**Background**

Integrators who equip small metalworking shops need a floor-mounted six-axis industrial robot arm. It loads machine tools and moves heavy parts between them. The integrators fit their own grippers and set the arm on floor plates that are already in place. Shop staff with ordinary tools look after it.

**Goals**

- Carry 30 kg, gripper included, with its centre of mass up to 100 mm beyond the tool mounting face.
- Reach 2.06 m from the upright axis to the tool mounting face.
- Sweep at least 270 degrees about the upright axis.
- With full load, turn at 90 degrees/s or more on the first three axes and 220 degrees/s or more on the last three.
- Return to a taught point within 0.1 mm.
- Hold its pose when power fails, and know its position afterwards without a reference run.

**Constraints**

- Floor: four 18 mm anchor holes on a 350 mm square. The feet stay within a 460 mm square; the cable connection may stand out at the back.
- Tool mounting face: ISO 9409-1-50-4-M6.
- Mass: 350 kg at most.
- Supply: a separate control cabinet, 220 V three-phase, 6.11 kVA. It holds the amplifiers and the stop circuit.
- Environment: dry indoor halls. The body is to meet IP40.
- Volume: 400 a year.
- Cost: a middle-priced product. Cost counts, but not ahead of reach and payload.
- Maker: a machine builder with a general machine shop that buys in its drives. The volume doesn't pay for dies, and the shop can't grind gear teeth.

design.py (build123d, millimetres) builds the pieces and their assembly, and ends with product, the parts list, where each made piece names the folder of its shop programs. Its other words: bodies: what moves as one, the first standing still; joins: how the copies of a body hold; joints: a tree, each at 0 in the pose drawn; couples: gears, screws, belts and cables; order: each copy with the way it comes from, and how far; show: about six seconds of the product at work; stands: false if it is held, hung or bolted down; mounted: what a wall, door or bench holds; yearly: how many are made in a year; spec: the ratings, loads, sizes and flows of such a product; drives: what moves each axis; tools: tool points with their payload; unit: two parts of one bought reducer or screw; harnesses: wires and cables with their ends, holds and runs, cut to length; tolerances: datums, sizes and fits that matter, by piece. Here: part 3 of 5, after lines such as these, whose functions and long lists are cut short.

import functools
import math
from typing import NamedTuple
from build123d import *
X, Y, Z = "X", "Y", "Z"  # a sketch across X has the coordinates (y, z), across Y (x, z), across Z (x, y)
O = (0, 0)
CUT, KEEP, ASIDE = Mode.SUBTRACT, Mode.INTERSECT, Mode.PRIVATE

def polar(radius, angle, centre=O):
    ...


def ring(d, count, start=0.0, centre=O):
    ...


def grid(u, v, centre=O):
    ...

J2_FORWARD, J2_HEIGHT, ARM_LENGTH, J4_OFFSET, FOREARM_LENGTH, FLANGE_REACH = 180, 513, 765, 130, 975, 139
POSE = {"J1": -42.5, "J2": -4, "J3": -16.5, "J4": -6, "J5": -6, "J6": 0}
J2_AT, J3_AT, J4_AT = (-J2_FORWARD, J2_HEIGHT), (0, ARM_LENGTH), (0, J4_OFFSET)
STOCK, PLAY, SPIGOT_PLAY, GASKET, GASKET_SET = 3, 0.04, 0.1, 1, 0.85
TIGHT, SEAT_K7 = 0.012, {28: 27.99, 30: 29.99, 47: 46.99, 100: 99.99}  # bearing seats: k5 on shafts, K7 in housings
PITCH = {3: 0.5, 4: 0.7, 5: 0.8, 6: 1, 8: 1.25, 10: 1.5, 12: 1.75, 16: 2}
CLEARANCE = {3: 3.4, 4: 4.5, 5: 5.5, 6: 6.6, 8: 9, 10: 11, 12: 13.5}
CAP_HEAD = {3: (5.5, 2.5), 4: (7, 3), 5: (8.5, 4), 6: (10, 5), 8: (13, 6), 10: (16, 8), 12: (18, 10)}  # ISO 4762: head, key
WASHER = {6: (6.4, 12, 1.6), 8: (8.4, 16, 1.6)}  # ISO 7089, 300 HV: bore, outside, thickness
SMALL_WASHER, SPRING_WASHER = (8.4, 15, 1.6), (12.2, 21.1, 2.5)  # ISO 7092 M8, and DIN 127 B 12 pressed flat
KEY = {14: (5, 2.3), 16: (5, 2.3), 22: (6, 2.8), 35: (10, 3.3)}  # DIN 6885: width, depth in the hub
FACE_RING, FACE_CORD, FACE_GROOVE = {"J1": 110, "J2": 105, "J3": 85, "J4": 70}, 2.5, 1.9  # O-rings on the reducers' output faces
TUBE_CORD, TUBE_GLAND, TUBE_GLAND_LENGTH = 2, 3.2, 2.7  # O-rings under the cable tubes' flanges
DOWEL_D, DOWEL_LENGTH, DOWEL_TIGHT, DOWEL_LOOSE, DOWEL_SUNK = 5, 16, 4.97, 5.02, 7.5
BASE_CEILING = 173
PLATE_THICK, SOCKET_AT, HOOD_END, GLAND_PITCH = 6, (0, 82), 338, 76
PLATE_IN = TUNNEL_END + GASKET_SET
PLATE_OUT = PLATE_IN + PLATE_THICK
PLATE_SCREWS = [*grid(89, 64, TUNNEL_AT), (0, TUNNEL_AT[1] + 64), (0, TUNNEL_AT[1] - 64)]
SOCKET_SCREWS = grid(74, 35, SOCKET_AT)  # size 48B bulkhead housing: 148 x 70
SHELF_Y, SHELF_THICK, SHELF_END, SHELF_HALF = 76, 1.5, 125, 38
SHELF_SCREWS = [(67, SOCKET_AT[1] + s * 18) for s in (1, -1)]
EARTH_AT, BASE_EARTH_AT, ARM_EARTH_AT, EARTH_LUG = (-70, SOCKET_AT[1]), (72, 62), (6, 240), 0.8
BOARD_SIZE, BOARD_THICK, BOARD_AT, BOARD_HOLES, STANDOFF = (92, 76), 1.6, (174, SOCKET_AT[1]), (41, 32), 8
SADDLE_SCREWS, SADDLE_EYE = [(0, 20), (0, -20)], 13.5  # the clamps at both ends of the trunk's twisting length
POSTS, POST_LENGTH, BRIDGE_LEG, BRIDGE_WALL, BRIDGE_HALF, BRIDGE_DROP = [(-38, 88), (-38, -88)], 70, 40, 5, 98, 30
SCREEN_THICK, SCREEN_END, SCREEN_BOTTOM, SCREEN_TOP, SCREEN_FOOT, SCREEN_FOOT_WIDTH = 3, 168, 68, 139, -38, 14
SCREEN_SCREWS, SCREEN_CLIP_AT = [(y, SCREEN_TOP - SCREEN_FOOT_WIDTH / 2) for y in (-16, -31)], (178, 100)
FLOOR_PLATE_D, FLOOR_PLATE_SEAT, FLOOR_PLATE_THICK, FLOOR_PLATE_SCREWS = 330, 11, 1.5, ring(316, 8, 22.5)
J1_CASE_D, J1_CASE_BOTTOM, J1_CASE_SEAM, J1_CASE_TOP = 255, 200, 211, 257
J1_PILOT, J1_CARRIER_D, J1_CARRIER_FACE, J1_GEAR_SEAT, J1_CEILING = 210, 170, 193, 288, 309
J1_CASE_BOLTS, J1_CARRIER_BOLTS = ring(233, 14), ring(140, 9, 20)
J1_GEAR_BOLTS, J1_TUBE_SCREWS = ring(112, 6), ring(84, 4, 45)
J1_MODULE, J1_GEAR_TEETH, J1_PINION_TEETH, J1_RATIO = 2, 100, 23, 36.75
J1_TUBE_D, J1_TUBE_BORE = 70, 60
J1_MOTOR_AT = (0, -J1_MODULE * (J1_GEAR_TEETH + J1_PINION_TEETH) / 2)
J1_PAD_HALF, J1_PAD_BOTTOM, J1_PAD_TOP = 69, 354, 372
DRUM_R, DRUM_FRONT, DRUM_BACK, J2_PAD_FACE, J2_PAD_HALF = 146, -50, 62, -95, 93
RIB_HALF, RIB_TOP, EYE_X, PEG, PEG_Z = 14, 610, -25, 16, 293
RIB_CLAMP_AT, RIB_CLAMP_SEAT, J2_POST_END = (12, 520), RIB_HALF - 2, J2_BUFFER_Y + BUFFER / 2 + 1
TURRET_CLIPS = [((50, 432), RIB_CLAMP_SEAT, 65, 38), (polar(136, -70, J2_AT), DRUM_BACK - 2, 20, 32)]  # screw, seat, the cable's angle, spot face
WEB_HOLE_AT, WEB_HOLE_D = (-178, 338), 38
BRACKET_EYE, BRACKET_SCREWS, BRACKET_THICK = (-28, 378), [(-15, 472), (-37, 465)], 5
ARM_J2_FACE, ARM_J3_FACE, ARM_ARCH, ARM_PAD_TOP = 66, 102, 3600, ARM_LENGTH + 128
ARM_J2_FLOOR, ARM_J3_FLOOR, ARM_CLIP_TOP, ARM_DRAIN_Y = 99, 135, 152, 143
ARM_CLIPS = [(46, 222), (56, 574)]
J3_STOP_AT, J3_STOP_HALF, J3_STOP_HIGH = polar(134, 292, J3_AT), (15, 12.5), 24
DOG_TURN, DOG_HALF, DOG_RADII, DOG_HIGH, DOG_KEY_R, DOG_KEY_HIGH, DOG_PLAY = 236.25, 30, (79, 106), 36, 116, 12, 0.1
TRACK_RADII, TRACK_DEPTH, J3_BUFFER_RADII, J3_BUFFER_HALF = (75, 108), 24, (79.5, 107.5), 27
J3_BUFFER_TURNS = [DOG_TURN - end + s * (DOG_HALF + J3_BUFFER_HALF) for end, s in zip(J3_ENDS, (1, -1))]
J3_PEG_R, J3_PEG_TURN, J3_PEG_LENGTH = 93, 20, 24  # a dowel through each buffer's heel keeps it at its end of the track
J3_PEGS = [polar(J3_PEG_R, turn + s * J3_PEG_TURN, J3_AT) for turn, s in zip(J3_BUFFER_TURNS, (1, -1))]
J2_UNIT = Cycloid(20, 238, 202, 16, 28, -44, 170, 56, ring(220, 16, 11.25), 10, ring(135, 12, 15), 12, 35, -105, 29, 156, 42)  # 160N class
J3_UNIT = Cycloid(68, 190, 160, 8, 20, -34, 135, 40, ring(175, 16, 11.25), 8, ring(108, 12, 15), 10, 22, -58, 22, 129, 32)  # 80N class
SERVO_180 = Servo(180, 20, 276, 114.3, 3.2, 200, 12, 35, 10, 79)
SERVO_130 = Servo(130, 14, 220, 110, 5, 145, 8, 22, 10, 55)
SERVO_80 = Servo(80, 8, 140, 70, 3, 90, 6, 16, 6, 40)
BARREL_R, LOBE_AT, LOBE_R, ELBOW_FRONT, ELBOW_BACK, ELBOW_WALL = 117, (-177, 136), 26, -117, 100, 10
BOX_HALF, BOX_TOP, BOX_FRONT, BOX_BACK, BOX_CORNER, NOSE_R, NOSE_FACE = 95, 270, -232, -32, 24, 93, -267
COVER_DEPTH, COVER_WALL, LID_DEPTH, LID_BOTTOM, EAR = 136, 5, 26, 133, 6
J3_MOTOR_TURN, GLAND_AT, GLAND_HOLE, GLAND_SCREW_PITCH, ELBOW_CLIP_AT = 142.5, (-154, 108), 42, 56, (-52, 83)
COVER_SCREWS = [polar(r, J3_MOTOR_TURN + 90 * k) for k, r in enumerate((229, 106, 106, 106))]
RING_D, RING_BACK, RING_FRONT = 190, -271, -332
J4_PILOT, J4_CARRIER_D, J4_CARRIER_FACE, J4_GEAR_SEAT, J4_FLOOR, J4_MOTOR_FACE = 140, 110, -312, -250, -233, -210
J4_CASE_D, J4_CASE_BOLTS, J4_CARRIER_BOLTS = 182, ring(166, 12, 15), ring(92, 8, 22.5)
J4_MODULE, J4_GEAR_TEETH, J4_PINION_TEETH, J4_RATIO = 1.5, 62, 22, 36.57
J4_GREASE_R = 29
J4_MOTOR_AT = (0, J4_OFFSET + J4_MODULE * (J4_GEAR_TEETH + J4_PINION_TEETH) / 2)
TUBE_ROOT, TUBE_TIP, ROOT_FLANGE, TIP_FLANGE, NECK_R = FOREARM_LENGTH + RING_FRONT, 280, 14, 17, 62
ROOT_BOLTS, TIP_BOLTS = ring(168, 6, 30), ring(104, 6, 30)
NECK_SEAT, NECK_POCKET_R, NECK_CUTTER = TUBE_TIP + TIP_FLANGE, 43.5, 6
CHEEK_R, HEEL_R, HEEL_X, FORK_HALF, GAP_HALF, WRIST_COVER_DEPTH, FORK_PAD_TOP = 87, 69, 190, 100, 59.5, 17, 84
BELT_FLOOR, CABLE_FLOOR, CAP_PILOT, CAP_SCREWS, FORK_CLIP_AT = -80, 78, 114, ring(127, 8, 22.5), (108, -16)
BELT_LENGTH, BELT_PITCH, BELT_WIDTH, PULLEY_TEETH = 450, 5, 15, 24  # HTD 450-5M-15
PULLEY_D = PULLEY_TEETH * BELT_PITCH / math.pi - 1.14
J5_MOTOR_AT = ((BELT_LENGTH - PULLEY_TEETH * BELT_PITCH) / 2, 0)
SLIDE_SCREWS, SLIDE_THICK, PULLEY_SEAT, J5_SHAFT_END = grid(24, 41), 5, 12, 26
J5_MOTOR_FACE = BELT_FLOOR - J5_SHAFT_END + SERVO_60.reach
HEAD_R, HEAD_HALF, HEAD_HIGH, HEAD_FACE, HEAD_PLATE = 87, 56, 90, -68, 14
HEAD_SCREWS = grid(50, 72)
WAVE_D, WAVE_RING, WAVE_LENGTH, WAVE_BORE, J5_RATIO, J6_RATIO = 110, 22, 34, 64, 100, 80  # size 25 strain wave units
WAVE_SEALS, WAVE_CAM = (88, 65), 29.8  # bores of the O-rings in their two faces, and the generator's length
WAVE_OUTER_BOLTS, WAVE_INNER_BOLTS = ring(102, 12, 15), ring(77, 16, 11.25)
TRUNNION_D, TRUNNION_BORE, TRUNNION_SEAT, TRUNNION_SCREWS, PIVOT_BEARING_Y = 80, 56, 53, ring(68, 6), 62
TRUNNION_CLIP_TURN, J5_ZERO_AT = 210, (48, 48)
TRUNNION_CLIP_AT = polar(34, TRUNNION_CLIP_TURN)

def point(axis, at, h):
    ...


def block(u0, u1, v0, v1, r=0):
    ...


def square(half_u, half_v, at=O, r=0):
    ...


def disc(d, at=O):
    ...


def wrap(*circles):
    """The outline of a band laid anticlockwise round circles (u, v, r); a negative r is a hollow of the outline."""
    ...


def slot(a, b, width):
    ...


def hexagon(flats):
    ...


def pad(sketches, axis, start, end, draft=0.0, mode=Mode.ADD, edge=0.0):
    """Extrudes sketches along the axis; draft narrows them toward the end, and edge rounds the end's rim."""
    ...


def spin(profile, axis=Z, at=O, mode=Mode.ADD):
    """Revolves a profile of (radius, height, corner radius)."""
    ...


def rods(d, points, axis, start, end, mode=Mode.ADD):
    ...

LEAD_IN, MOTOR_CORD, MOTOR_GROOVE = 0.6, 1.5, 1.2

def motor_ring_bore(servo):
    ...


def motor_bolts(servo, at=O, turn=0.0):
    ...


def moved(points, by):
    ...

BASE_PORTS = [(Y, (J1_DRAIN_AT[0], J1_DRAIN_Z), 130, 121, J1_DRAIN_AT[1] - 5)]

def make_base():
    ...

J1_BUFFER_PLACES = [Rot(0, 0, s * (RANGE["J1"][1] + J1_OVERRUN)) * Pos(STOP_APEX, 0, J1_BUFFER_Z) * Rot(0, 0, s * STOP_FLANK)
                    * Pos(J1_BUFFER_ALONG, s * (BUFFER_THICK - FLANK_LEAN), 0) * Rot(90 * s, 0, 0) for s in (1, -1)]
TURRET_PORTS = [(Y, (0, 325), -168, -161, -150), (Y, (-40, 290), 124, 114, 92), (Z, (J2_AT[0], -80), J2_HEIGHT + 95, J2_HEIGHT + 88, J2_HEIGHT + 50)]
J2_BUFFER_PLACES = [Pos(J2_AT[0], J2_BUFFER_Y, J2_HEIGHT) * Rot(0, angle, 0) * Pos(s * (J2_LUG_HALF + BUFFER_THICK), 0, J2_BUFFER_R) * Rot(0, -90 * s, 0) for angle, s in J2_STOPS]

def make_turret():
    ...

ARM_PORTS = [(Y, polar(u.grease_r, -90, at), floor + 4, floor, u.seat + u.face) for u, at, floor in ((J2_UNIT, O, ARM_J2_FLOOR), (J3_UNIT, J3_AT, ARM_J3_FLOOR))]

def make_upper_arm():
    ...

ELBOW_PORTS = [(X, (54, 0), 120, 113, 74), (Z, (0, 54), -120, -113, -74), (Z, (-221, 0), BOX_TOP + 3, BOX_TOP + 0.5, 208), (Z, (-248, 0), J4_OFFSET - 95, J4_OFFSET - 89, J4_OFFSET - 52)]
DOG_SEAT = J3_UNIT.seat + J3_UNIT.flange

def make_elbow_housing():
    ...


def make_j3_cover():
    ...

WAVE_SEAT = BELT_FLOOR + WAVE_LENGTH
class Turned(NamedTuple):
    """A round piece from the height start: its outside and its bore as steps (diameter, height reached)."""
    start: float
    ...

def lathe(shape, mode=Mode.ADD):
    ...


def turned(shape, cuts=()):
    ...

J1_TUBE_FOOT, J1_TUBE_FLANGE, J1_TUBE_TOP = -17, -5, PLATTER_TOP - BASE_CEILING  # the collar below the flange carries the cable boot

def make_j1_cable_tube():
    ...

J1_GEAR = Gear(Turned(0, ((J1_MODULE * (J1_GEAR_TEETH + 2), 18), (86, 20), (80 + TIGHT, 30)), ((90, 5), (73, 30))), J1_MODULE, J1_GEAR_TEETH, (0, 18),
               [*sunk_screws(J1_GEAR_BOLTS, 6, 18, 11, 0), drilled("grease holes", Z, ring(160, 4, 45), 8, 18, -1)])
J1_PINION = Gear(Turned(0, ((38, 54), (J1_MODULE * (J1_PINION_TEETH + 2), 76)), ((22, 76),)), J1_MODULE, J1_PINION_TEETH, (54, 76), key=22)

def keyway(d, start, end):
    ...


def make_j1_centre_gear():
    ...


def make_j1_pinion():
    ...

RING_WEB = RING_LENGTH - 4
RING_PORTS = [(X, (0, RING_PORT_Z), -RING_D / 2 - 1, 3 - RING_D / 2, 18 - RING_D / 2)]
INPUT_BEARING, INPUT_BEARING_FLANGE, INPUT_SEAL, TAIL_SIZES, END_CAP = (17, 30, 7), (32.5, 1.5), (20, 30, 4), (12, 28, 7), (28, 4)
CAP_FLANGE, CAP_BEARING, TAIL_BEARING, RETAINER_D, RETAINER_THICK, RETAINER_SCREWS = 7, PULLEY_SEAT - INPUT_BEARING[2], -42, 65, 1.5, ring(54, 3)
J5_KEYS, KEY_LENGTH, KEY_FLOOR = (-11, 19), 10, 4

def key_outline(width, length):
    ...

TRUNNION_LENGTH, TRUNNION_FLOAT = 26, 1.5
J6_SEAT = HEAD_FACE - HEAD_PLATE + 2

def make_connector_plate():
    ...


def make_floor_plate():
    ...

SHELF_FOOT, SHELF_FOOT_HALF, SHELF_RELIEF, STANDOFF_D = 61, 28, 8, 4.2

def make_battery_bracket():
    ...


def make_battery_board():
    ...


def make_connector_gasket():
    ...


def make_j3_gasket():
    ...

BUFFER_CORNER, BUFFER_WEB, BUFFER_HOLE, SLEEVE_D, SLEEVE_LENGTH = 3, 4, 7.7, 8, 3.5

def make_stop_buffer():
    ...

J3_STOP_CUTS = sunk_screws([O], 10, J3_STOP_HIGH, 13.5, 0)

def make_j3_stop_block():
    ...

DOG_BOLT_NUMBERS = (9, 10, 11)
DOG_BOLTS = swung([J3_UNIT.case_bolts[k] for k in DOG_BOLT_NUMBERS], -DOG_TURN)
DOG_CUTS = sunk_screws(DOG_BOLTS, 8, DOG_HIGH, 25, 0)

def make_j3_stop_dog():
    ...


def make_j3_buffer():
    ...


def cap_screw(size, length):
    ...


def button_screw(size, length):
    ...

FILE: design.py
SUNK_HEAD, TAIL_WASHER = (11.2, 3.1), 3.5  # ISO 10642 M5: head, height


def make_tail_screw():
    head, high = SUNK_HEAD
    with BuildPart() as part:
        spin([(0, -12), (2, -12), (2.5, -11.5), (2.5, -high), (head / 2, 0), (0, 0)])
        pad(hexagon(3), Z, -1.9, 0, mode=CUT)
    return part.part


def make_tail_washer():
    head, high = SUNK_HEAD
    with BuildPart() as part:
        spin([(2.65, 0), (8, 0), (8, TAIL_WASHER), (head / 2, TAIL_WASHER), (2.65, TAIL_WASHER - high + 0.15)])
    return part.part


def tube(bore, outside, width, edge=0.3):
    return turned(Turned(0, ((outside, width),), ((bore, width),), edge))


def bearing_ring(bore, outside, width, inner, flange=None, floating=False):
    """A floating outer ring is kept on by the balls alone, and there their row is drawn as a band on the inner ring"""
    play = 0 if inner else PLAY
    race, groove = (bore + share * (outside - bore) + play for share in (0.32, 0.68))
    track = ((race, width / 3 - play), (groove, 2 * width / 3 + play), (race, width)) if floating else ((race, width),)
    steps = ((outside, width - flange[1]), (flange[0], width)) if flange else ((outside, width),)
    return turned(Turned(0, track, ((bore, width),), 0.3) if inner else Turned(0, steps, track, 0.3))


def make_end_cap():
    d, width = END_CAP
    return turned(Turned(0, ((d, width),), ((0, 1), (d - 3, width)), 0.4))


def lip_seal(shaft, outside, width):
    r, rim = shaft / 2, outside / 2
    with BuildPart() as part:
        spin([(r + 1, 0), (rim, 0, 0.5), (rim, width, 0.5), (rim - 1.5, width), (rim - 1.5, 2), (r + 2.5, 2), (r + 2, width - 1), (r + 0.6, width - 1), (r - 0.15, width - 2)])
    return part.part


def o_ring(bore, cord):
    with BuildPart() as part:
        Torus((bore + cord) / 2, cord / 2)
    return part.part


def o_ring_groove(skin, floor, z, cord):
    spin([(skin / 2, z - 0.68 * cord), (floor / 2, z - 0.68 * cord), (floor / 2, z + 0.68 * cord), (skin / 2, z + 0.68 * cord)], mode=CUT)


def threads(points, size, start, end, axis=Z, pitch=0, male=False):
    return [{"male": male, "d": size, "pitch": pitch or PITCH[size], "from": point(axis, p, start), "to": point(axis, p, end)} for p in points]

def rotor_outline(m, gap=0.0):
    """Shaft and magnet drum; the case has them with their air gap."""
    neck, drum = (m.shaft + 4 + (m.frame > 60) * 2) / 2 + gap / 20, 0.27 * m.frame + gap
    first, last, end = m.flange + 10 - gap, 0.55 * m.length + gap, 0.75 * m.length + gap
    return [(0, -m.shoulder), (neck, -m.shoulder), (neck, first), (drum, first), (drum, last), (neck, last), (neck, end), (0, end)]


END_SCREW = {14: 5, 16: 5, 22: 6, 35: 8}


def servo_rotor(m):
    width, high = KEY[m.shaft]
    with BuildPart() as part:
        spin(rotor_outline(m))
        lathe(Turned(-m.reach, ((m.shaft - 0.01, 0),)))
        pad(Pos(0, -(m.reach + m.shoulder) / 2) * key_outline(width - 0.01, m.reach - m.shoulder - 3), X, 0, m.shaft / 2 + high - 0.3)
        rods(END_SCREW[m.shaft], [O], Z, -m.reach, 19 - m.reach, CUT)
    return part.part


def servo_flange(m):
    pad(square(m.frame / 2, m.frame / 2, O, m.frame / 9), Z, 0, m.flange)
    lathe(Turned(-m.pilot_length, ((m.pilot - PLAY, 1),)))
    rods(CLEARANCE[m.bolt], motor_bolts(m), Z, 0, m.flange, CUT)
    spin(rotor_outline(m, 0.5), mode=CUT)


def encoder_cap(start, end, socket):
    """The ribbed cap, with its socket toward +x."""
    pad(disc(84), Z, start, end, 2)
    pad([Rot(0, 0, a) * block(38.5, 44, -1.6, 1.6) for a in range(36, 325, 12)], Z, start + 5, end, mode=CUT)
    pad(block(20, socket - 8, -21, 21, 3), Z, start + 5, end)
    rods(28, [(0, end - 17)], X, 30, socket)
    rods(SOCKET_THREAD, [(0, end - 17)], X, socket, socket + SOCKET_STUB)


SOCKET_THREAD, SOCKET_STUB = 23, 10  # M23 x 1
POWER_130, ENCODER_130, POWER_180, ENCODER_180 = (88, 111), (60, SERVO_130.length - 17), (112, 130), (56, SERVO_180.length - 17)  # sockets: x, z


def make_motor_130():
    m = SERVO_130
    with BuildPart() as part:
        pad(disc(122), Z, m.flange, 173, edge=5)
        pad([Rot(0, 0, a) * block(48, 74, -15, 15, 2) for a in range(45, 360, 90)], Z, m.flange, 142)
        pad([Rot(0, 0, a) * slot((m.circle / 2, 0), (90, 0), 16) for a in range(45, 360, 90)], Z, m.flange, 150, mode=CUT)
        pad(block(50, 65, -30, 30, 3), Z, m.flange, 168)
        pad(block(60, 80, -22, 22, 3), Z, 88, 134, edge=2)
        pad(block(60, 84, -13, 13, 3), Z, 141, 167, edge=2)
        rods(28, [(0, POWER_130[1])], X, 70, POWER_130[0])
        rods(SOCKET_THREAD, [(0, POWER_130[1])], X, 70, POWER_130[0] + SOCKET_STUB)
        pad(disc(96), Z, 173, 177)
        encoder_cap(173, m.length, ENCODER_130[0])
        servo_flange(m)
    return part.part


def make_motor_180():
    m = SERVO_180
    with BuildPart() as part:
        pad(disc(170), Z, m.flange, 230, edge=4)
        with PolarLocations(0, 2):
            pad(block(-90, -60, -56, -36, 2), Z, m.flange, 228)
            pad(block(-90, -60, 38, 58, 2), Z, m.flange, 138)
            pad(block(-89, -70, -40, 40), Z, 124, 130)
            pad(block(-44, 44, 70, 90, 2), Z, m.flange, 122)
            pad(block(40, 59, 62, 84, 2), Z, m.flange, 132)
            rods(9, [(-80, 48), (50, 75)], Z, 126, 140, CUT)
            pad(block(-36, 36, 87, 91), Z, 32, 114, mode=CUT)
        pad(block(70, 104, -28, 28, 4), Z, 102, 158)
        rods(28, [(0, POWER_180[1])], X, 90, POWER_180[0])
        rods(SOCKET_THREAD, [(0, POWER_180[1])], X, 90, POWER_180[0] + SOCKET_STUB)
        encoder_cap(230, m.length, ENCODER_180[0])
        servo_flange(m)
    return part.part


SOCKET_MOUTH, SMALL_POWER, SMALL_ENCODER = 66, -8, 9


def small_motor(m):
    half = m.frame / 2
    with BuildPart() as part:
        pad(square(half, half, O, 4), Z, m.flange, m.length - 24)
        pad([Rot(0, 0, a) * slot((m.circle / 2, 0), (m.frame, 0), CAP_HEAD[m.bolt][0] + 3) for a in range(45, 360, 90)], Z, m.flange, m.length, mode=CUT)
        pad(disc(56), Z, m.length - 24, m.length, edge=4)
        pad(block(half - 2, half + 16, -18, 18, 2), Z, 42, SOCKET_MOUTH)
        pad([square(5, 7.1, (half + 9, SMALL_POWER)), square(3.7, 6.7, (half + 9, SMALL_ENCODER))], Z, SOCKET_MOUTH - 9.5, SOCKET_MOUTH, mode=CUT)
        servo_flange(m)
    return part.part


ELBOW_PLUG = (62, 44)
J2_PLUG = 26  # only the coupling nut is drawn: the whole plug is 64 long, and has that room


def make_elbow_plug():
    reach, side = ELBOW_PLUG
    with BuildPart() as part:
        lathe(Turned(0, ((31, 17), (27, 20), (30, 30), (26, reach - 22)), ((SOCKET_THREAD, SOCKET_STUB + 1), (0, reach - 22)), 1))
        with BuildSketch(Plane.XY.offset(reach - 22)):
            Circle(12)
        revolve(axis=Axis((22, 0, reach - 22), (0, 1, 0)), revolution_arc=90)
        spin([(0, 22), (12, 22), (14.5, 25), (14.5, side, 2), (0, side)], X, (0, reach))
    return part.part


def make_straight_plug():
    return turned(Turned(0, ((28, 14), (26, J2_PLUG)), ((SOCKET_THREAD, SOCKET_STUB + 1), (0, J2_PLUG)), 1))


def cycloid_case(u):
    with BuildPart() as part:
        body = u.pilot - 18
        lathe(Turned(u.back + 4, ((body, -u.pilot_length), (u.pilot - PLAY, 0), (u.outside, u.flange), (u.pilot - 3, u.face - 13)), ((u.carrier + 1, -12.05), (u.carrier + 8.06, u.flange + 0.05), (u.carrier + 1, u.face - 13))))
        o_ring_groove(u.pilot, u.pilot - 3.2, -4, 2)
        rods(CLEARANCE[u.case_bolt], u.case_bolts, Z, 0, u.flange, CUT)
    return part.part


def cycloid_carrier(u):
    with BuildPart() as part:
        lathe(Turned(u.back, ((u.carrier, -12), (u.carrier + 8, u.flange), (u.carrier - PLAY, u.face)), ((u.shaft + 22, u.back + 26), (24.06, u.face))))
        rods(u.carrier_bolt, u.carrier_bolts, Z, u.face, u.face - 21, CUT)
        rods(12, ring(2 * u.grease_r, 3, 90), Z, u.back, u.face, CUT)  # the grease's way past the cranks
    return part.part


def cycloid_input(u):
    end = u.back + 22
    with BuildPart() as part:
        lathe(Turned(u.shaft_from, ((u.shaft + 18, end + 3), (24, u.gear_tip)), ((u.shaft, end), (CLEARANCE[END_SCREW[u.shaft]], u.gear_tip))))
        keyway(u.shaft, u.shaft_from, end)
    return part.part


J1_BOLT_SEAT = -46


def make_j1_reducer_case():
    with BuildPart() as part:
        lathe(Turned(J1_CASE_BOTTOM - J1_CASE_TOP, ((J1_CASE_D, 0), (J1_PILOT - PLAY, 13)), ((171, -45.05), (190.06, 5.05), (171, 13))))
        o_ring_groove(J1_PILOT, J1_PILOT - 3.2, 5, 2)
        o_ring_groove(J1_CASE_D, J1_CASE_D - 1, J1_CASE_SEAM - J1_CASE_TOP, 0.6)  # seam
        rods(CLEARANCE[10], J1_CASE_BOLTS, Z, J1_BOLT_SEAT, 0, CUT)
        rods(17.5, J1_CASE_BOLTS, Z, -60, J1_BOLT_SEAT, CUT)
    return part.part


def make_j1_reducer_carrier():
    face = J1_CARRIER_FACE - J1_CASE_TOP
    with BuildPart() as part:
        lathe(Turned(face, ((J1_CARRIER_D - PLAY, -45), (190, 5), (J1_CARRIER_D, 18)), ((J1_TUBE_D + 1, -15), (94, -12), (SEAT_K7[100], 18))))
        rods(12, ring(90, 3, 80), Z, face, -14, CUT)  # the grease's way past the cranks
        rods(12, J1_CARRIER_BOLTS, Z, face, face + 23, CUT)
    return part.part


def sun_gear(shape, bolts, size):
    with BuildPart() as part:
        lathe(shape)
        rods(size, bolts, Z, shape.outside[2][1], 0, CUT)
    return part.part


J1_SUN = Turned(-42, ((80 + TIGHT, -32), (86, -30.5), (99, -10), (124, 0), (90 - PLAY, 4)), ((73, 4),))
J4_SUN = Turned(-33, ((35 + TIGHT, -26), (38.5, -24.5), (46, -8), (66, 0), (40 - PLAY, 3)), ((29, 3),))
J4_FLANGE, J4_FACE = 20, NOSE_FACE - J4_CARRIER_FACE


def make_j4_reducer_case():
    with BuildPart() as part:
        lathe(Turned(-6, ((J4_PILOT - PLAY, 0), (J4_CASE_D, J4_FLANGE), (J4_PILOT, 40)), ((111, 3.95), (120.06, 32.05), (111, 40))))
        o_ring_groove(J4_PILOT, J4_PILOT - 2.4, -3, 1.5)
        rods(CLEARANCE[8], J4_CASE_BOLTS, Z, 0, J4_FLANGE, CUT)
    return part.part


def make_j4_reducer_carrier():
    with BuildPart() as part:
        lathe(Turned(-5, ((J4_CARRIER_D, 4), (120, 32), (J4_CARRIER_D - PLAY, J4_FACE)), ((SEAT_K7[47], 17), (43, J4_FACE))))
        rods(8, J4_CARRIER_BOLTS, Z, J4_FACE, J4_FACE - 19, CUT)
        rods(8, ring(2 * J4_GREASE_R, 3), Z, -5, J4_FACE, CUT)  # the grease's way past the cranks
    return part.part


def make_wave_flexspline():
    with BuildPart() as part:
        lathe(Turned(0, ((WAVE_D - PLAY, WAVE_RING),), ((30.06, 3), (80, 5.95), (92.06, 18.05), (88.5, WAVE_RING))))
        rods(CLEARANCE[4], WAVE_OUTER_BOLTS, Z, 0, WAVE_RING, CUT)
        pad(disc(WAVE_SEALS[0] + 2 * MOTOR_CORD + 0.2) - disc(WAVE_SEALS[0] - 1), Z, 0, MOTOR_GROOVE, mode=CUT)
    return part.part


def make_wave_circular_spline():
    with BuildPart() as part:
        lathe(Turned(6, ((92, 18), (88 - PLAY, WAVE_LENGTH)), ((WAVE_BORE, WAVE_LENGTH),)))
        rods(4, WAVE_INNER_BOLTS, Z, WAVE_LENGTH, WAVE_LENGTH - 11, CUT)
        rods(WAVE_SEALS[1] + 2 * MOTOR_CORD + 0.2, [O], Z, WAVE_LENGTH, WAVE_LENGTH - MOTOR_GROOVE, CUT)
    return part.part


def make_wave_generator(hub=0, bore=((14, WAVE_CAM),)):
    with BuildPart() as part:
        lathe(Turned(hub, ((30, 18), (WAVE_BORE - 0.06, WAVE_CAM)), bore))
        keyway(14, hub, 30)
    return part.part


def make_belt():  # its back only: the teeth lie in the pulleys' grooves
    with BuildPart() as part:
        pad(slot(O, J5_MOTOR_AT, PULLEY_D + 3.4) - slot(O, J5_MOTOR_AT, PULLEY_D), Z, 0, BELT_WIDTH)
    return part.part


def make_key():
    with BuildPart() as part:
        pad(key_outline(5, KEY_LENGTH), Z, 0, 5)
    return part.part


def make_lifting_eye():
    with BuildPart() as part:
        spin([(0, -27), (8, -27), (8, 0), (17.5, 0), (17.5, 7, 2), (10, 15), (0, 15)])
        with Locations(Pos(0, 0, 35) * Rot(90, 0, 0)):
            Torus(24.5, 7)
    return part.part


def make_grease_plug():
    with BuildPart() as part:
        lathe(Turned(-8, ((10, 0), (14, 3))))
        pad(hexagon(5), Z, -2, 3, mode=CUT)
    return part.part


def make_zero_plug():
    with BuildPart() as part:
        lathe(Turned(-8, ((8, 0),)))
        pad(hexagon(4), Z, -4, 0, mode=CUT)
    return part.part


SOCKET_FLANGE, SOCKET_TOP, INSERT_BACK = 6, 16, -14
HOOD_LENGTH = round(HOOD_END - PLATE_OUT) - SOCKET_TOP
HOOD_GLANDS = [(s * GLAND_PITCH / 2, 0) for s in (1, -1)]


def make_connector_housing():
    with BuildPart() as part:
        pad(square(82, 45, O, 6), Z, 0, SOCKET_FLANGE, edge=1)
        pad(square(66, 40, O, 6), Z, SOCKET_FLANGE, SOCKET_TOP)
        pad([square(24, 30, (s * 28, 0), 2) for s in (1, -1)], Z, INSERT_BACK, SOCKET_TOP + 14)
        rods(CLEARANCE[6], moved(SOCKET_SCREWS, (0, -SOCKET_AT[1])), Z, 0, SOCKET_FLANGE, CUT)
    return part.part


def make_connector_hood():  # it ends the two cabinet cables, which are left off with its latch levers
    with BuildPart() as part:
        pad(square(67, 40, O, 6), Z, 0, HOOD_LENGTH, 0.5, edge=3)
        pad([square(6, 5, p, 2) for p in grid(66, 40)], Z, 9, HOOD_LENGTH, mode=CUT)
        pad(square(68, 42, O, 6), Z, 0, 7, edge=1)
        rods(6, [(u, 4) for u in (-52, 52)], Y, -47, 47)
        pad(square(52.1, 30.1, O, 2), Z, 0, 14, mode=CUT)
        pad(square(57, 33, O, 4), Z, 14, HOOD_LENGTH - 8, mode=CUT)
        rods(32, HOOD_GLANDS, Z, HOOD_LENGTH - 8, HOOD_LENGTH, CUT)
    return part.part


def make_hood_gland():
    with BuildPart() as part:
        lathe(Turned(-8, ((32, 0), (38, 3), (33, 19)), edge=1.2))
        pad(hexagon(36) & disc(40), Z, 5, 15)
        rods(18, [O], Z, -8, 19, CUT)
    return part.part


GLAND_LENGTH, GLAND_FLANGE = 24, 6
BASE_BUNDLE, SCREEN_BUNDLE, RIB_BUNDLE, ARM_BUNDLE, J2_BUNDLE, WRIST_BUNDLE, HEAD_BUNDLE, CLIP_TAB = 19, 15, 17, 23, 9, 10, 8, 3


def make_conduit_flange():  # its two halves are drawn as one
    with BuildPart() as part:
        ears = ring(GLAND_SCREW_PITCH, 2)
        pad(wrap((*ears[0], 7), (0, 0, 25), (*ears[1], 7), (0, 0, 25)), Z, 0, GLAND_FLANGE)
        pad(disc(34), Z, GLAND_FLANGE, GLAND_LENGTH, edge=2)
        rods(ARM_BUNDLE, [O], Z, 0, GLAND_LENGTH, CUT)
        rods(CLEARANCE[5], ears, Z, 0, GLAND_FLANGE, CUT)
    return part.part


def clip_eye(bore):
    return (0, bore / 2 + 10, bore / 2 + 3.5)


def cable_clip(bore, screw=6):  # drawn shut: the band opens to take the bundle
    with BuildPart() as part:
        _, side, high = clip_eye(bore)
        pad(block(-7, 7, -7, side, 3), Z, 0, CLIP_TAB)
        rods(bore + 4, [(side, high)], X, -7, 7)
        rods(bore, [(side, high)], X, -7, 7, CUT)
        rods(CLEARANCE[screw], [O], Z, 0, CLIP_TAB, CUT)
    return part.part


def make_trunk_clamp():  # saddle, sole and liner are drawn as one
    with BuildPart() as part:
        pad(slot(*SADDLE_SCREWS, 14), Z, 0, CLIP_TAB)
        rods(BASE_BUNDLE + 6, [(0, SADDLE_EYE)], X, -7, 7)
        rods(BASE_BUNDLE, [(0, SADDLE_EYE)], X, -7, 7, CUT)
        rods(CLEARANCE[6], SADDLE_SCREWS, Z, 0, CLIP_TAB, CUT)
    return part.part


BOOT_BOTTOM, BOOT_LENGTH, BOOT_WALL = 81, 85, 1.5  # it ends 1 mm above the lower trunk clamp, which keeps it from slipping off


def make_cable_boot():
    """It closes the gap between the J1 cable tube and the trunk."""
    lip, neck, grip = BASE_BUNDLE / 2 + 0.25, 11, J1_TUBE_D / 2 - 0.2
    inside = [(lip, 0), (lip, 4), (neck, 6), (neck, 26), (grip, 66), (grip, BOOT_LENGTH)]
    with BuildPart() as part:
        spin(inside + [(r + BOOT_WALL, z) for r, z in inside[::-1]])
    return part.part


def make_cable_post():
    with BuildPart() as part:
        pad(hexagon(13), Z, 0, POST_LENGTH)
        rods(6, [O], Z, -10, 0)
        rods(6, [O], Z, POST_LENGTH - 14, POST_LENGTH, CUT)
    return part.part


# ---------------------------------------------------------------- where the pieces go
FLOOR = Location()
TURRET = Rot(0, 0, POSE["J1"])
SHOULDER = TURRET * Pos(point(Y, J2_AT, 0))
ARM = SHOULDER * Rot(0, POSE["J2"], 0)
ELBOW = ARM * Pos(0, 0, ARM_LENGTH) * Rot(0, POSE["J3"], 0)
WRIST = ELBOW * Pos(-FOREARM_LENGTH, 0, J4_OFFSET) * Rot(POSE["J4"], 0, 0)
HEAD = WRIST * Rot(0, POSE["J5"], 0)


def mount(link, axis, at, h, out=1, turn=0.0):
    """A place on a link: its z looks along the axis (out = 1) or against it, and its x lies at the angle turn."""
    return link * Plane(point(axis, at, h), x_dir=point(axis, polar(1, turn), 0), z_dir=point(axis, O, out)).location


def mounts(link, axis, points, h, out=1):
    return [mount(link, axis, p, h, out) for p in points]


def up(place, z):
    return place * Pos(0, 0, z)


def spot_on(place, *p):
    return [round(v, 3) for v in (place * Pos(*p)).position]


def way(place, *direction):
    return [round(v, 6) for v in (place * Pos(*direction)).position - place.position]


def meshed(count, toward):
    """The turn at which a pinion shows a gap to the wheel that lies that way."""
    return toward + 180 / count


J1_SEAT, J1_BASE_SEAT = mount(TURRET, Z, O, J1_CASE_TOP), mount(FLOOR, Z, O, J1_CASE_TOP)
J1_WHEEL = mount(TURRET, Z, O, J1_GEAR_SEAT, 1, -90)
J1_MOTOR = mount(TURRET, Z, J1_MOTOR_AT, J1_PAD_TOP)
J1_ROTOR = mount(TURRET, Z, J1_MOTOR_AT, J1_PAD_TOP, 1, meshed(J1_PINION_TEETH, 90))
J1_PINION_PLACE = mount(J1_ROTOR, Z, O, -SERVO_130.shoulder, -1)
J2_SEAT, J2_OUTPUT, J2_MOTOR = mount(SHOULDER, Y, O, J2_UNIT.seat, 1, -90), mount(ARM, Y, O, J2_UNIT.seat), mount(SHOULDER, Y, O, J2_PAD_FACE, -1, -90)
J3_SEAT, J3_OUTPUT, J3_MOTOR = mount(ELBOW, Y, O, J3_UNIT.seat), mount(ARM, Y, J3_AT, J3_UNIT.seat), mount(ELBOW, Y, O, 0, -1, J3_MOTOR_TURN)
J4_SEAT, J4_OUTPUT = mount(ELBOW, X, J4_AT, NOSE_FACE, -1), mount(WRIST, X, O, FOREARM_LENGTH + NOSE_FACE, -1)
J4_WHEEL = mount(ELBOW, X, J4_AT, J4_GEAR_SEAT, 1, 90)
J4_MOTOR = mount(ELBOW, X, J4_MOTOR_AT, J4_MOTOR_FACE, 1, 180)
J4_ROTOR = mount(ELBOW, X, J4_MOTOR_AT, J4_MOTOR_FACE, 1, meshed(J4_PINION_TEETH, -90))
J4_PINION_PLACE = mount(J4_ROTOR, Z, O, -SERVO_80.shoulder, -1)
RING_PLACE = mount(WRIST, X, O, FOREARM_LENGTH + RING_BACK, -1, 180)
J4_TUBE_PLACE = mount(RING_PLACE, Z, O, RING_WEB, -1)
J5_SEAT, CAP_PLACE = mount(HEAD, Y, O, WAVE_SEAT, -1), mount(WRIST, Y, O, BELT_FLOOR, -1)
J5_MOTOR, SLIDE_PLACE = mount(WRIST, Y, J5_MOTOR_AT, J5_MOTOR_FACE), mount(WRIST, Y, J5_MOTOR_AT, J5_MOTOR_FACE, -1)
PULLEYS = mounts(WRIST, Y, (O, J5_MOTOR_AT), BELT_FLOOR - PULLEY_SEAT, -1)
J6_PLACE, J6_MOTOR = mount(HEAD, X, O, J6_SEAT, -1, 90), mount(HEAD, X, O, HEAD_FACE, 1, 90)
FLANGE_PLACE = mount(HEAD, X, O, J6_SEAT - WAVE_LENGTH, -1)
TRUNNION_PLACE = mount(HEAD, Y, O, TRUNNION_SEAT)
SOCKET_PLACE, BOARD_PLACE = mount(FLOOR, X, SOCKET_AT, PLATE_OUT), mount(FLOOR, Y, BOARD_AT, SHELF_Y - STANDOFF, -1)
COVER_PLACE, LID_PLACE = mount(ELBOW, Y, O, ELBOW_FRONT - GASKET_SET, -1), mount(ELBOW, X, O, BOX_BACK + GASKET_SET)
CHEEKS = [mount(WRIST, Y, O, s * (FORK_HALF + GASKET_SET), s) for s in (-1, 1)]
UNDER = -(GASKET + GASKET_SET) / 2
BUFFERS = [TURRET * p for p in (*J1_BUFFER_PLACES, *J2_BUFFER_PLACES)]
J3_BUFFERS = [mount(ARM, Y, J3_AT, y, out, turn) for turn, y, out in zip(J3_BUFFER_TURNS, (ARM_J3_FACE + TRACK_DEPTH, ARM_J3_FACE), (-1, 1))]
J3_STOP_PLACE = mount(ARM, Y, J3_STOP_AT, ARM_J3_FACE, -1, -POSE["J3"])
J1_PLUGS = [mount(J1_MOTOR, X, (0, z), x) for x, z in (POWER_130, ENCODER_130)]
J2_PLUGS = [mount(J2_MOTOR, X, (0, z), x) for x, z in (POWER_180, ENCODER_180)]
J3_PLUGS = [mount(J3_MOTOR, X, (0, z), x) for x, z in (POWER_130, ENCODER_130)]
BRACKET_PLACE = mount(TURRET, Y, O, J2_POST_END + BRACKET_THICK, -1)
GLANDS = [mount(ELBOW, Y, GLAND_AT, ELBOW_BACK - 2, 1, J3_MOTOR_TURN), mount(TURRET, Y, BRACKET_EYE, J2_POST_END + BRACKET_THICK, 1, 90)]
DOG_PLACE = mount(ELBOW, Y, O, DOG_SEAT, 1, DOG_TURN)
FLOOR_PLATE_PLACE = mount(FLOOR, Z, O, FLOOR_PLATE_SEAT, -1)
TAIL_PLACE = mount(CAP_PLACE, Z, O, TAIL_BEARING, -1)
ROOT_SEATS, NECK_SEATS = mounts(WRIST, X, ROOT_BOLTS, TUBE_ROOT - ROOT_FLANGE, -1), mounts(WRIST, X, TIP_BOLTS, NECK_SEAT)
RING_SEATS, HEAD_SEATS = mounts(RING_PLACE, Z, J4_CARRIER_BOLTS, RING_WEB), mounts(HEAD, X, HEAD_SCREWS, HEAD_FACE - HEAD_PLATE, -1)
J2_MOTOR_SEATS = mounts(J2_MOTOR, Z, motor_bolts(SERVO_180), SERVO_180.flange)
BRIDGE_PLACE = Pos(-SADDLE_EYE, 0, BASE_CEILING - POST_LENGTH)
TRUNK_CLAMPS = [mount(BRIDGE_PLACE, X, (0, -BRIDGE_DROP), 0, 1, 90), mount(TURRET, Y, RIB_CLAMP_AT, RIB_CLAMP_SEAT, 1, 90)]
SCREEN_CLIP = mount(FLOOR, Y, SCREEN_CLIP_AT, SCREEN_THICK / 2)
RIB_CLIP, DRUM_CLIP = (mount(TURRET, Y, at, face, 1, turn) for at, face, turn, _ in TURRET_CLIPS)
ARM_CLIP = [mount(ARM, Y, p, ARM_CLIP_TOP, 1, -90) for p in ARM_CLIPS]
FORK_CLIP = mount(WRIST, Y, FORK_CLIP_AT, CABLE_FLOOR)
ELBOW_CLIP = mount(ELBOW, Y, ELBOW_CLIP_AT, 0, -1)
HEAD_CLIP = mount(TRUNNION_PLACE, Z, TRUNNION_CLIP_AT, TRUNNION_LENGTH, 1, TRUNNION_CLIP_TURN - 90)
GROMMET_PLACE = mount(TURRET, Y, WEB_HOLE_AT, 0)
EARTHS = [mount(FLOOR, X, EARTH_AT, PLATE_IN, -1, -90), mount(FLOOR, Z, BASE_EARTH_AT, BASE_CEILING, -1, -55), mount(ARM, Y, ARM_EARTH_AT, ARM_CLIP_TOP, 1, 90)]

RED, BLACK, BRIGHT, LOCKED = "#e3161b paint", "#1d1d1f paint", "zinc steel", " with thread lock"
IRON, CAST_ALUMINIUM, ALUMINIUM, STEEL, GEAR_STEEL, SHEET, NBR = "ductile iron", "aluminium A356", "aluminium 6061-T6", "steel C45", "case-hardening steel 16MnCr5", "mild steel S235", "rubber NBR"
ACETAL, POLYURETHANE = "acetal (POM)", "TPU"  # the buffers are 95 Shore A


class Piece(NamedTuple):
    bodies: list
    shape: object
    places: list
    facts: dict


def piece(body, shape, places, **facts):
    places = places if isinstance(places, list) else [places]
    return Piece(body if isinstance(body, list) else [body] * len(places), shape, places, facts)


def made(body, shape, places, material, finish):
    return piece(body, shape, places, folder=shape.__name__.removeprefix("make_"), material=material, finish=finish)


def bought(body, shape, places, name, finish="steel", **facts):
    return piece(body, shape, places, bought=name, finish=finish, **facts)


def screws(body, size, length, places, lock="", finish=BRIGHT):
    return bought(body, lambda: cap_screw(size, length), places, f"ISO4762 M{size}x{length}{lock}", finish)


def button_screws(body, size, length, places):
    return bought(body, lambda: button_screw(size, length), places, f"ISO7380 M{size}x{length}{LOCKED}", BRIGHT)


def washers(body, size, seats):
    return bought(body, lambda: tube(*WASHER[size], 0), seats, f"ISO7089 M{size}", BRIGHT)


def on_washers(size, seats):
    return [up(p, WASHER[size][2]) for p in seats]


def bearing(name, number, sizes, inner, outer, places, grams, flange=None, floating=False):
    sold = f"deep groove ball bearing {number}, " + " x ".join(map(str, sizes))
    return {f"{name} inner ring": bought(inner, lambda: bearing_ring(*sizes, True, flange, floating), places, sold, grams=0.4 * grams),
            f"{name} outer ring": bought(outer, lambda: bearing_ring(*sizes, False, flange, floating), places, sold, grams=0.6 * grams)}


def seal(body, sizes, place, material=NBR):
    return bought(body, lambda: lip_seal(*sizes), place, "radial shaft seal DIN 3760 A, " + " x ".join(map(str, sizes)), "black rubber", material=material)


def ring_seal(body, bore, cord, place):
    return bought(body, lambda: o_ring(bore, cord), place, f"ORING {bore:g}x{cord:g}", "black rubber", material=NBR)


MOTORS = {180: ("3 kW 14.3 N m", 24, 19000), 130: ("2 kW 9.55 N m", 12, 9500), 80: ("750 W 2.39 N m", 3.2, 3000), 60: ("400 W 1.27 N m", 1.5, 1500)}


def motor_ring(body, m, place):
    return ring_seal(body, motor_ring_bore(m), MOTOR_CORD, up(place, -MOTOR_GROOVE / 2))


def face_ring(joint, body, face):
    """The O-ring between a reducer's output face and the link on it; z of face points into the link."""
    return ring_seal(body, FACE_RING[joint], FACE_CORD, up(face, FACE_GROOVE / 2))


def dowels(body, faces, length=DOWEL_LENGTH):
    return bought(body, lambda: turned(Turned(0, ((DOWEL_D, length),))), [up(p, -DOWEL_SUNK) for p in faces], f"ISO2338 {DOWEL_D}x{length}")


def clips(body, bore, places):
    return bought(body, lambda: cable_clip(bore), places, f"rubber-lined cable clip DIN 3016, {bore} mm", BRIGHT, grams=6 + bore // 2)


def motor_plugs(axis, body, shape, places, form, grams):
    """Power and signal plugs have inserts and keys of their own, and don't fit each other's sockets."""
    kinds = (("motor", "M23 power plug, 5 pins + PE, 630 V 28 A"), ("encoder", "M23 signal plug, 9 pins, screened shell, 125 V 7 A"))
    return {f"{axis} {kind} plug": bought(body, shape, place, f"{form} {sold}", "black plastic", grams=grams, threads=threads([O], SOCKET_THREAD, 0, SOCKET_STUB + 1, pitch=1))
            for (kind, sold), place in zip(kinds, places)}


def motor(axis, m, shape, body, place, rotor_place):
    rating, brake, grams = MOTORS[m.frame]
    sold = f"AC servo motor {rating}, 220 V, {m.frame} frame, with shaft oil seal, multi-turn absolute encoder and 24 V brake {brake} N m"
    sockets = {"J1": (POWER_130, ENCODER_130), "J2": (POWER_180, ENCODER_180)}.get(axis, ())  # the other motors' plugs belong to the harness
    return {f"{axis} motor": bought(body, shape, place, sold, BLACK, grams=0.75 * grams, threads=[t for x, z in sockets for t in threads([(0, z)], SOCKET_THREAD, x, x + SOCKET_STUB, X, 1, True)]),
            f"{axis} motor rotor": bought(f"{axis} rotor", lambda: servo_rotor(m), rotor_place, sold, grams=0.25 * grams, threads=threads([O], END_SCREW[m.shaft], -m.reach, 19 - m.reach))}


RV_100C, RV_27C = (f"hollow cycloidal reducer {kind}, ratio {ratio}, with angular contact main bearings" for kind, ratio in (("RV-100C", J1_RATIO), ("RV-27C", J4_RATIO)))
RV_160N, RV_80N = (f"cycloidal reducer {kind}, ratio {u.ratio}, with angular contact main bearings" for kind, u in (("RV-160N", J2_UNIT), ("RV-80N", J3_UNIT)))
J5_WAVE, J6_WAVE = (f"strain wave reducer SHG-25-{ratio}-2SO, size 25, ratio {ratio}, simple unit with sealed crossed roller bearing" for ratio in (J5_RATIO, J6_RATIO))
J1_FACE = J1_CARRIER_FACE - J1_CASE_TOP
BOTH_PULLEYS, EARTHED = ["J5 input", "J5 rotor"], ["base", "base", "upper arm"]

PORTS = (("turret", TURRET, TURRET_PORTS), ("elbow", ELBOW, ELBOW_PORTS), ("base", FLOOR, BASE_PORTS), ("upper arm", ARM, ARM_PORTS), ("forearm", RING_PLACE, RING_PORTS))

PIECES = {
    # Base and connector
    "Base": made("base", make_base, FLOOR, IRON, BLACK),
    "Floor plate": made("base", make_floor_plate, FLOOR_PLATE_PLACE, SHEET, BRIGHT),
    "Floor plate screw": button_screws("base", 5, 10, mounts(FLOOR_PLATE_PLACE, Z, FLOOR_PLATE_SCREWS, FLOOR_PLATE_THICK)),
    "Connector gasket": made("base", make_connector_gasket, mount(FLOOR, X, O, PLATE_IN + UNDER), NBR, "black rubber"),
    "Connector plate": made("base", make_connector_plate, mount(FLOOR, X, O, PLATE_IN), SHEET, BRIGHT),
    "Connector plate screw": screws("base", 6, 16, mounts(FLOOR, X, PLATE_SCREWS, PLATE_OUT)),
    "Connector housing": bought("base", make_connector_housing, SOCKET_PLACE, "heavy-duty connector size 48B, two 46-pin crimp inserts, 500 V 16 A", "#b9babc paint", grams=650),
    "Connector hood": bought("base", make_connector_hood, up(SOCKET_PLACE, SOCKET_TOP), "heavy-duty connector size 48B, two 46-pin crimp inserts, 500 V 16 A", "#b9babc paint", grams=600,
                             threads=threads(HOOD_GLANDS, 32, HOOD_LENGTH, HOOD_LENGTH - 8, pitch=1.5)),
    "Hood gland": bought("base", make_hood_gland, mounts(SOCKET_PLACE, Z, HOOD_GLANDS, SOCKET_TOP + HOOD_LENGTH), "cable gland M32 x 1.5, polyamide", "#8d86dc plastic", grams=25,
                         threads=threads([O], 32, 0, -8, pitch=1.5, male=True)),
    "Connector screw": screws("base", 6, 12, mounts(FLOOR, X, SOCKET_SCREWS, PLATE_OUT + SOCKET_FLANGE)),
    "Earth screw": screws(EARTHED, 4, 6, [up(p, 2 * EARTH_LUG) for p in EARTHS]),
    "Earth lock washer": bought(EARTHED, lambda: tube(4.3, 8, EARTH_LUG, 0), EARTHS, "serrated lock washer DIN 6798 A 4.3", BRIGHT),
    "Battery bracket": made("base", make_battery_bracket, Pos(PLATE_IN, 0, SOCKET_AT[1]), SHEET, BRIGHT),
    "Bracket screw": screws("base", 4, 6, mounts(FLOOR, X, SHELF_SCREWS, PLATE_IN - SHELF_THICK, -1)),
    "Standoff": bought("base", lambda: tube(3, STANDOFF_D, STANDOFF, 0), mounts(BOARD_PLACE, Z, grid(*BOARD_HOLES), -STANDOFF), f"STANDOFF M3x{STANDOFF}"),
    "Battery board": made("base", make_battery_board, BOARD_PLACE, "FR4", "green plastic"),
    "Board screw": screws("base", 3, 6, mounts(BOARD_PLACE, Z, grid(*BOARD_HOLES), BOARD_THICK)),
    "Cable post": bought("base", make_cable_post, mounts(FLOOR, Z, POSTS, BASE_CEILING, -1), f"hexagon spacer M6 x {POST_LENGTH}, male and female, steel", BRIGHT,
                         threads=threads([O], 6, 0, -10, male=True) + threads([O], 6, POST_LENGTH, POST_LENGTH - 14)),
    # J1
    "J1 cable tube": made("base", make_j1_cable_tube, up(FLOOR, BASE_CEILING), STEEL, "steel"),
    "J1 tube screw": screws("base", 5, 12, mounts(FLOOR, Z, J1_TUBE_SCREWS, BASE_CEILING + J1_TUBE_FLANGE, -1)),
    "J1 reducer case": bought("turret", make_j1_reducer_case, J1_SEAT, RV_100C, grams=8500),
    "J1 reducer carrier": bought("base", make_j1_reducer_carrier, J1_BASE_SEAT, RV_100C, grams=10000, threads=threads(J1_CARRIER_BOLTS, 12, J1_FACE, J1_FACE + 23)),
    "J1 reducer sun gear": bought("J1 gear", lambda: sun_gear(J1_SUN, J1_GEAR_BOLTS, 6), J1_WHEEL, RV_100C, grams=1000, threads=threads(J1_GEAR_BOLTS, 6, 0, -10)),
    "J1 case O-ring": ring_seal("turret", J1_PILOT - 3.5, 2, up(J1_SEAT, 5)),
    "J1 face O-ring": face_ring("J1", "base", mount(FLOOR, Z, O, J1_CARRIER_FACE, -1)),
    "J1 tube O-ring": ring_seal("base", J1_TUBE_D - 0.5, TUBE_CORD, up(FLOOR, BASE_CEILING + TUBE_GLAND_LENGTH / 2)),
    "J1 case bolt": screws("turret", 10, 60, mounts(J1_SEAT, Z, J1_CASE_BOLTS, J1_BOLT_SEAT, -1)),
    "J1 carrier bolt": screws("base", 12, 40, mounts(FLOOR, Z, J1_CARRIER_BOLTS, BASE_CEILING, -1)),
    "J1 centre gear": made("J1 gear", make_j1_centre_gear, J1_WHEEL, GEAR_STEEL, "steel"),
    "J1 gear screw": screws("J1 gear", 6, 20, mounts(J1_WHEEL, Z, J1_GEAR_BOLTS, J1_GEAR.cuts[1].floor), LOCKED),
    **bearing("J1 gear bearing", 6816, (80, 100, 10), "J1 gear", "turret", up(J1_WHEEL, 20), 150, floating=True),
    **bearing("J1 sun bearing", 6816, (80, 100, 10), "J1 gear", "base", up(J1_WHEEL, J1_SUN.start), 150),
    "J1 lip seal": seal("turret", (J1_TUBE_D, 90, 10), mount(TURRET, Z, O, J1_CEILING + 21, -1)),
    **motor("J1", SERVO_130, make_motor_130, "turret", J1_MOTOR, J1_ROTOR),
    "J1 motor O-ring": motor_ring("turret", SERVO_130, J1_MOTOR),
    "J1 motor screw": screws("turret", 8, 30, mounts(J1_MOTOR, Z, motor_bolts(SERVO_130), SERVO_130.flange), finish="blackened steel"),
    "J1 pinion": made("J1 rotor", make_j1_pinion, J1_PINION_PLACE, GEAR_STEEL, "steel"),
    "J1 pinion washer": bought("J1 rotor", lambda: tube(6.6, 32, 3), up(J1_PINION_PLACE, J1_PINION.face[1]), "shaft end washer 6.6 x 32 x 3, steel"),
    "J1 pinion screw": screws("J1 rotor", 6, 50, up(J1_PINION_PLACE, J1_PINION.face[1] + 3), LOCKED),
    **motor_plugs("J1", "turret", make_elbow_plug, J1_PLUGS, "angled", 110),
    # Turret and J2
    "Turret": made("turret", make_turret, TURRET, IRON, RED),
    "Lifting eye": bought("turret", make_lifting_eye, mount(TURRET, Z, (EYE_X, 0), RIB_TOP, 1, 30), "eye bolt DIN 580 M16", "blackened steel", threads=threads([O], 16, 0, -27, male=True)),
    "Stop buffer": made("turret", make_stop_buffer, BUFFERS, POLYURETHANE, "#d4d400 plastic"),
    "Buffer sleeve": bought("turret", lambda: tube(6.2, SLEEVE_D, SLEEVE_LENGTH, 0), BUFFERS, f"spacer sleeve 6.2 x {SLEEVE_D} x {SLEEVE_LENGTH}, steel", BRIGHT),
    "Buffer screw": button_screws("turret", 6, 12, [up(p, SLEEVE_LENGTH) for p in BUFFERS]),
    "Grease plug": bought([body for body, _, ports in PORTS for _ in ports], make_grease_plug,
                          [mount(link, axis, at, face, math.copysign(1, face - room)) for _, link, ports in PORTS for axis, at, _, face, room in ports],
                          "screw plug M10 x 1 with captive NBR seal, ISO 9974-4, steel", BRIGHT, threads=threads([O], 10, 0, -8, pitch=1, male=True)),
    "J2 reducer case": bought("turret", lambda: cycloid_case(J2_UNIT), J2_SEAT, RV_160N, grams=8000),
    "J2 reducer carrier": bought("upper arm", lambda: cycloid_carrier(J2_UNIT), J2_OUTPUT, RV_160N, grams=13200, threads=threads(J2_UNIT.carrier_bolts, 12, J2_UNIT.face, J2_UNIT.face - 21)),
    "J2 input gear": bought("J2 rotor", lambda: cycloid_input(J2_UNIT), J2_SEAT, RV_160N, grams=900),
    "J2 gear screw": screws("J2 rotor", 8, 80, up(J2_SEAT, J2_UNIT.gear_tip), LOCKED),
    "J2 case O-ring": ring_seal("turret", J2_UNIT.pilot - 3.5, 2, up(J2_SEAT, -4)),
    "J2 face O-ring": face_ring("J2", "upper arm", up(J2_OUTPUT, J2_UNIT.face)),
    "J2 case bolt": screws("turret", 10, 45, mounts(J2_SEAT, Z, J2_UNIT.case_bolts, J2_UNIT.flange)),
    "J2 carrier bolt": screws("upper arm", 12, 40, mounts(ARM, Y, J2_UNIT.carrier_bolts, ARM_J2_FLOOR)),
    **motor("J2", SERVO_180, make_motor_180, "turret", J2_MOTOR, J2_MOTOR),
    "J2 motor O-ring": motor_ring("turret", SERVO_180, J2_MOTOR),
    "J2 motor washer": bought("turret", lambda: tube(*SPRING_WASHER, 0), J2_MOTOR_SEATS, "spring lock washer DIN 127 B 12", BRIGHT),
    "J2 motor screw": screws("turret", 12, 40, [up(p, SPRING_WASHER[2]) for p in J2_MOTOR_SEATS]),
    **motor_plugs("J2", "turret", make_straight_plug, J2_PLUGS, "straight", 60),
    # Upper arm and J3
    "Upper arm": made("upper arm", make_upper_arm, ARM, IRON, RED),
    "J3 stop block": made("upper arm", make_j3_stop_block, J3_STOP_PLACE, STEEL, "blackened steel"),
    "J3 stop screw": screws("upper arm", 10, 30, up(J3_STOP_PLACE, J3_STOP_CUTS[1].floor), LOCKED, "blackened steel"),
    "J3 buffer": made("upper arm", make_j3_buffer, J3_BUFFERS, POLYURETHANE, "#d4d400 plastic"),
    "J3 buffer dowel": dowels("upper arm", mounts(ARM, Y, J3_PEGS, ARM_J3_FACE + TRACK_DEPTH, -1), J3_PEG_LENGTH),
    "J3 stop dog": made("elbow", make_j3_stop_dog, DOG_PLACE, STEEL, "blackened steel"),
    "Dog screw": screws("elbow", 8, 60, mounts(DOG_PLACE, Z, DOG_BOLTS, DOG_CUTS[1].floor), LOCKED),
    "J3 reducer case": bought("elbow", lambda: cycloid_case(J3_UNIT), J3_SEAT, RV_80N, grams=3300),
    "J3 reducer carrier": bought("upper arm", lambda: cycloid_carrier(J3_UNIT), J3_OUTPUT, RV_80N, grams=5600, threads=threads(J3_UNIT.carrier_bolts, 10, J3_UNIT.face, J3_UNIT.face - 21)),
    "J3 input gear": bought("J3 rotor", lambda: cycloid_input(J3_UNIT), J3_SEAT, RV_80N, grams=400),
    "J3 gear screw": screws("J3 rotor", 6, 50, up(J3_SEAT, J3_UNIT.gear_tip), LOCKED),
    "J3 case O-ring": ring_seal("elbow", J3_UNIT.pilot - 3.5, 2, up(J3_SEAT, -4)),
    "J3 face O-ring": face_ring("J3", "upper arm", up(J3_OUTPUT, J3_UNIT.face)),
    "J3 case bolt": screws("elbow", 8, 35, mounts(ELBOW, Y, [p for k, p in enumerate(J3_UNIT.case_bolts) if k not in DOG_BOLT_NUMBERS], DOG_SEAT)),
    "J3 carrier bolt": screws("upper arm", 10, 40, mounts(ARM, Y, moved(J3_UNIT.carrier_bolts, J3_AT), ARM_J3_FLOOR)),
    **motor("J3", SERVO_130, make_motor_130, "elbow", J3_MOTOR, mount(ELBOW, Y, O, 0, -1)),
    "J3 motor O-ring": motor_ring("elbow", SERVO_130, J3_MOTOR),
    "J3 motor screw": screws("elbow", 8, 30, mounts(J3_MOTOR, Z, motor_bolts(SERVO_130), SERVO_130.flange)),
    # Elbow and J4
    "Elbow housing": made("elbow", make_elbow_housing, ELBOW, CAST_ALUMINIUM, RED),
    "J3 gasket": made("elbow", make_j3_gasket, up(COVER_PLACE, UNDER), NBR, "black rubber"),
    "J3 cover": made("elbow", make_j3_cover, COVER_PLACE, CAST_ALUMINIUM, BLACK),
    "J3 cover screw": screws("elbow", 6, 20, mounts(COVER_PLACE, Z, COVER_SCREWS, EAR)),
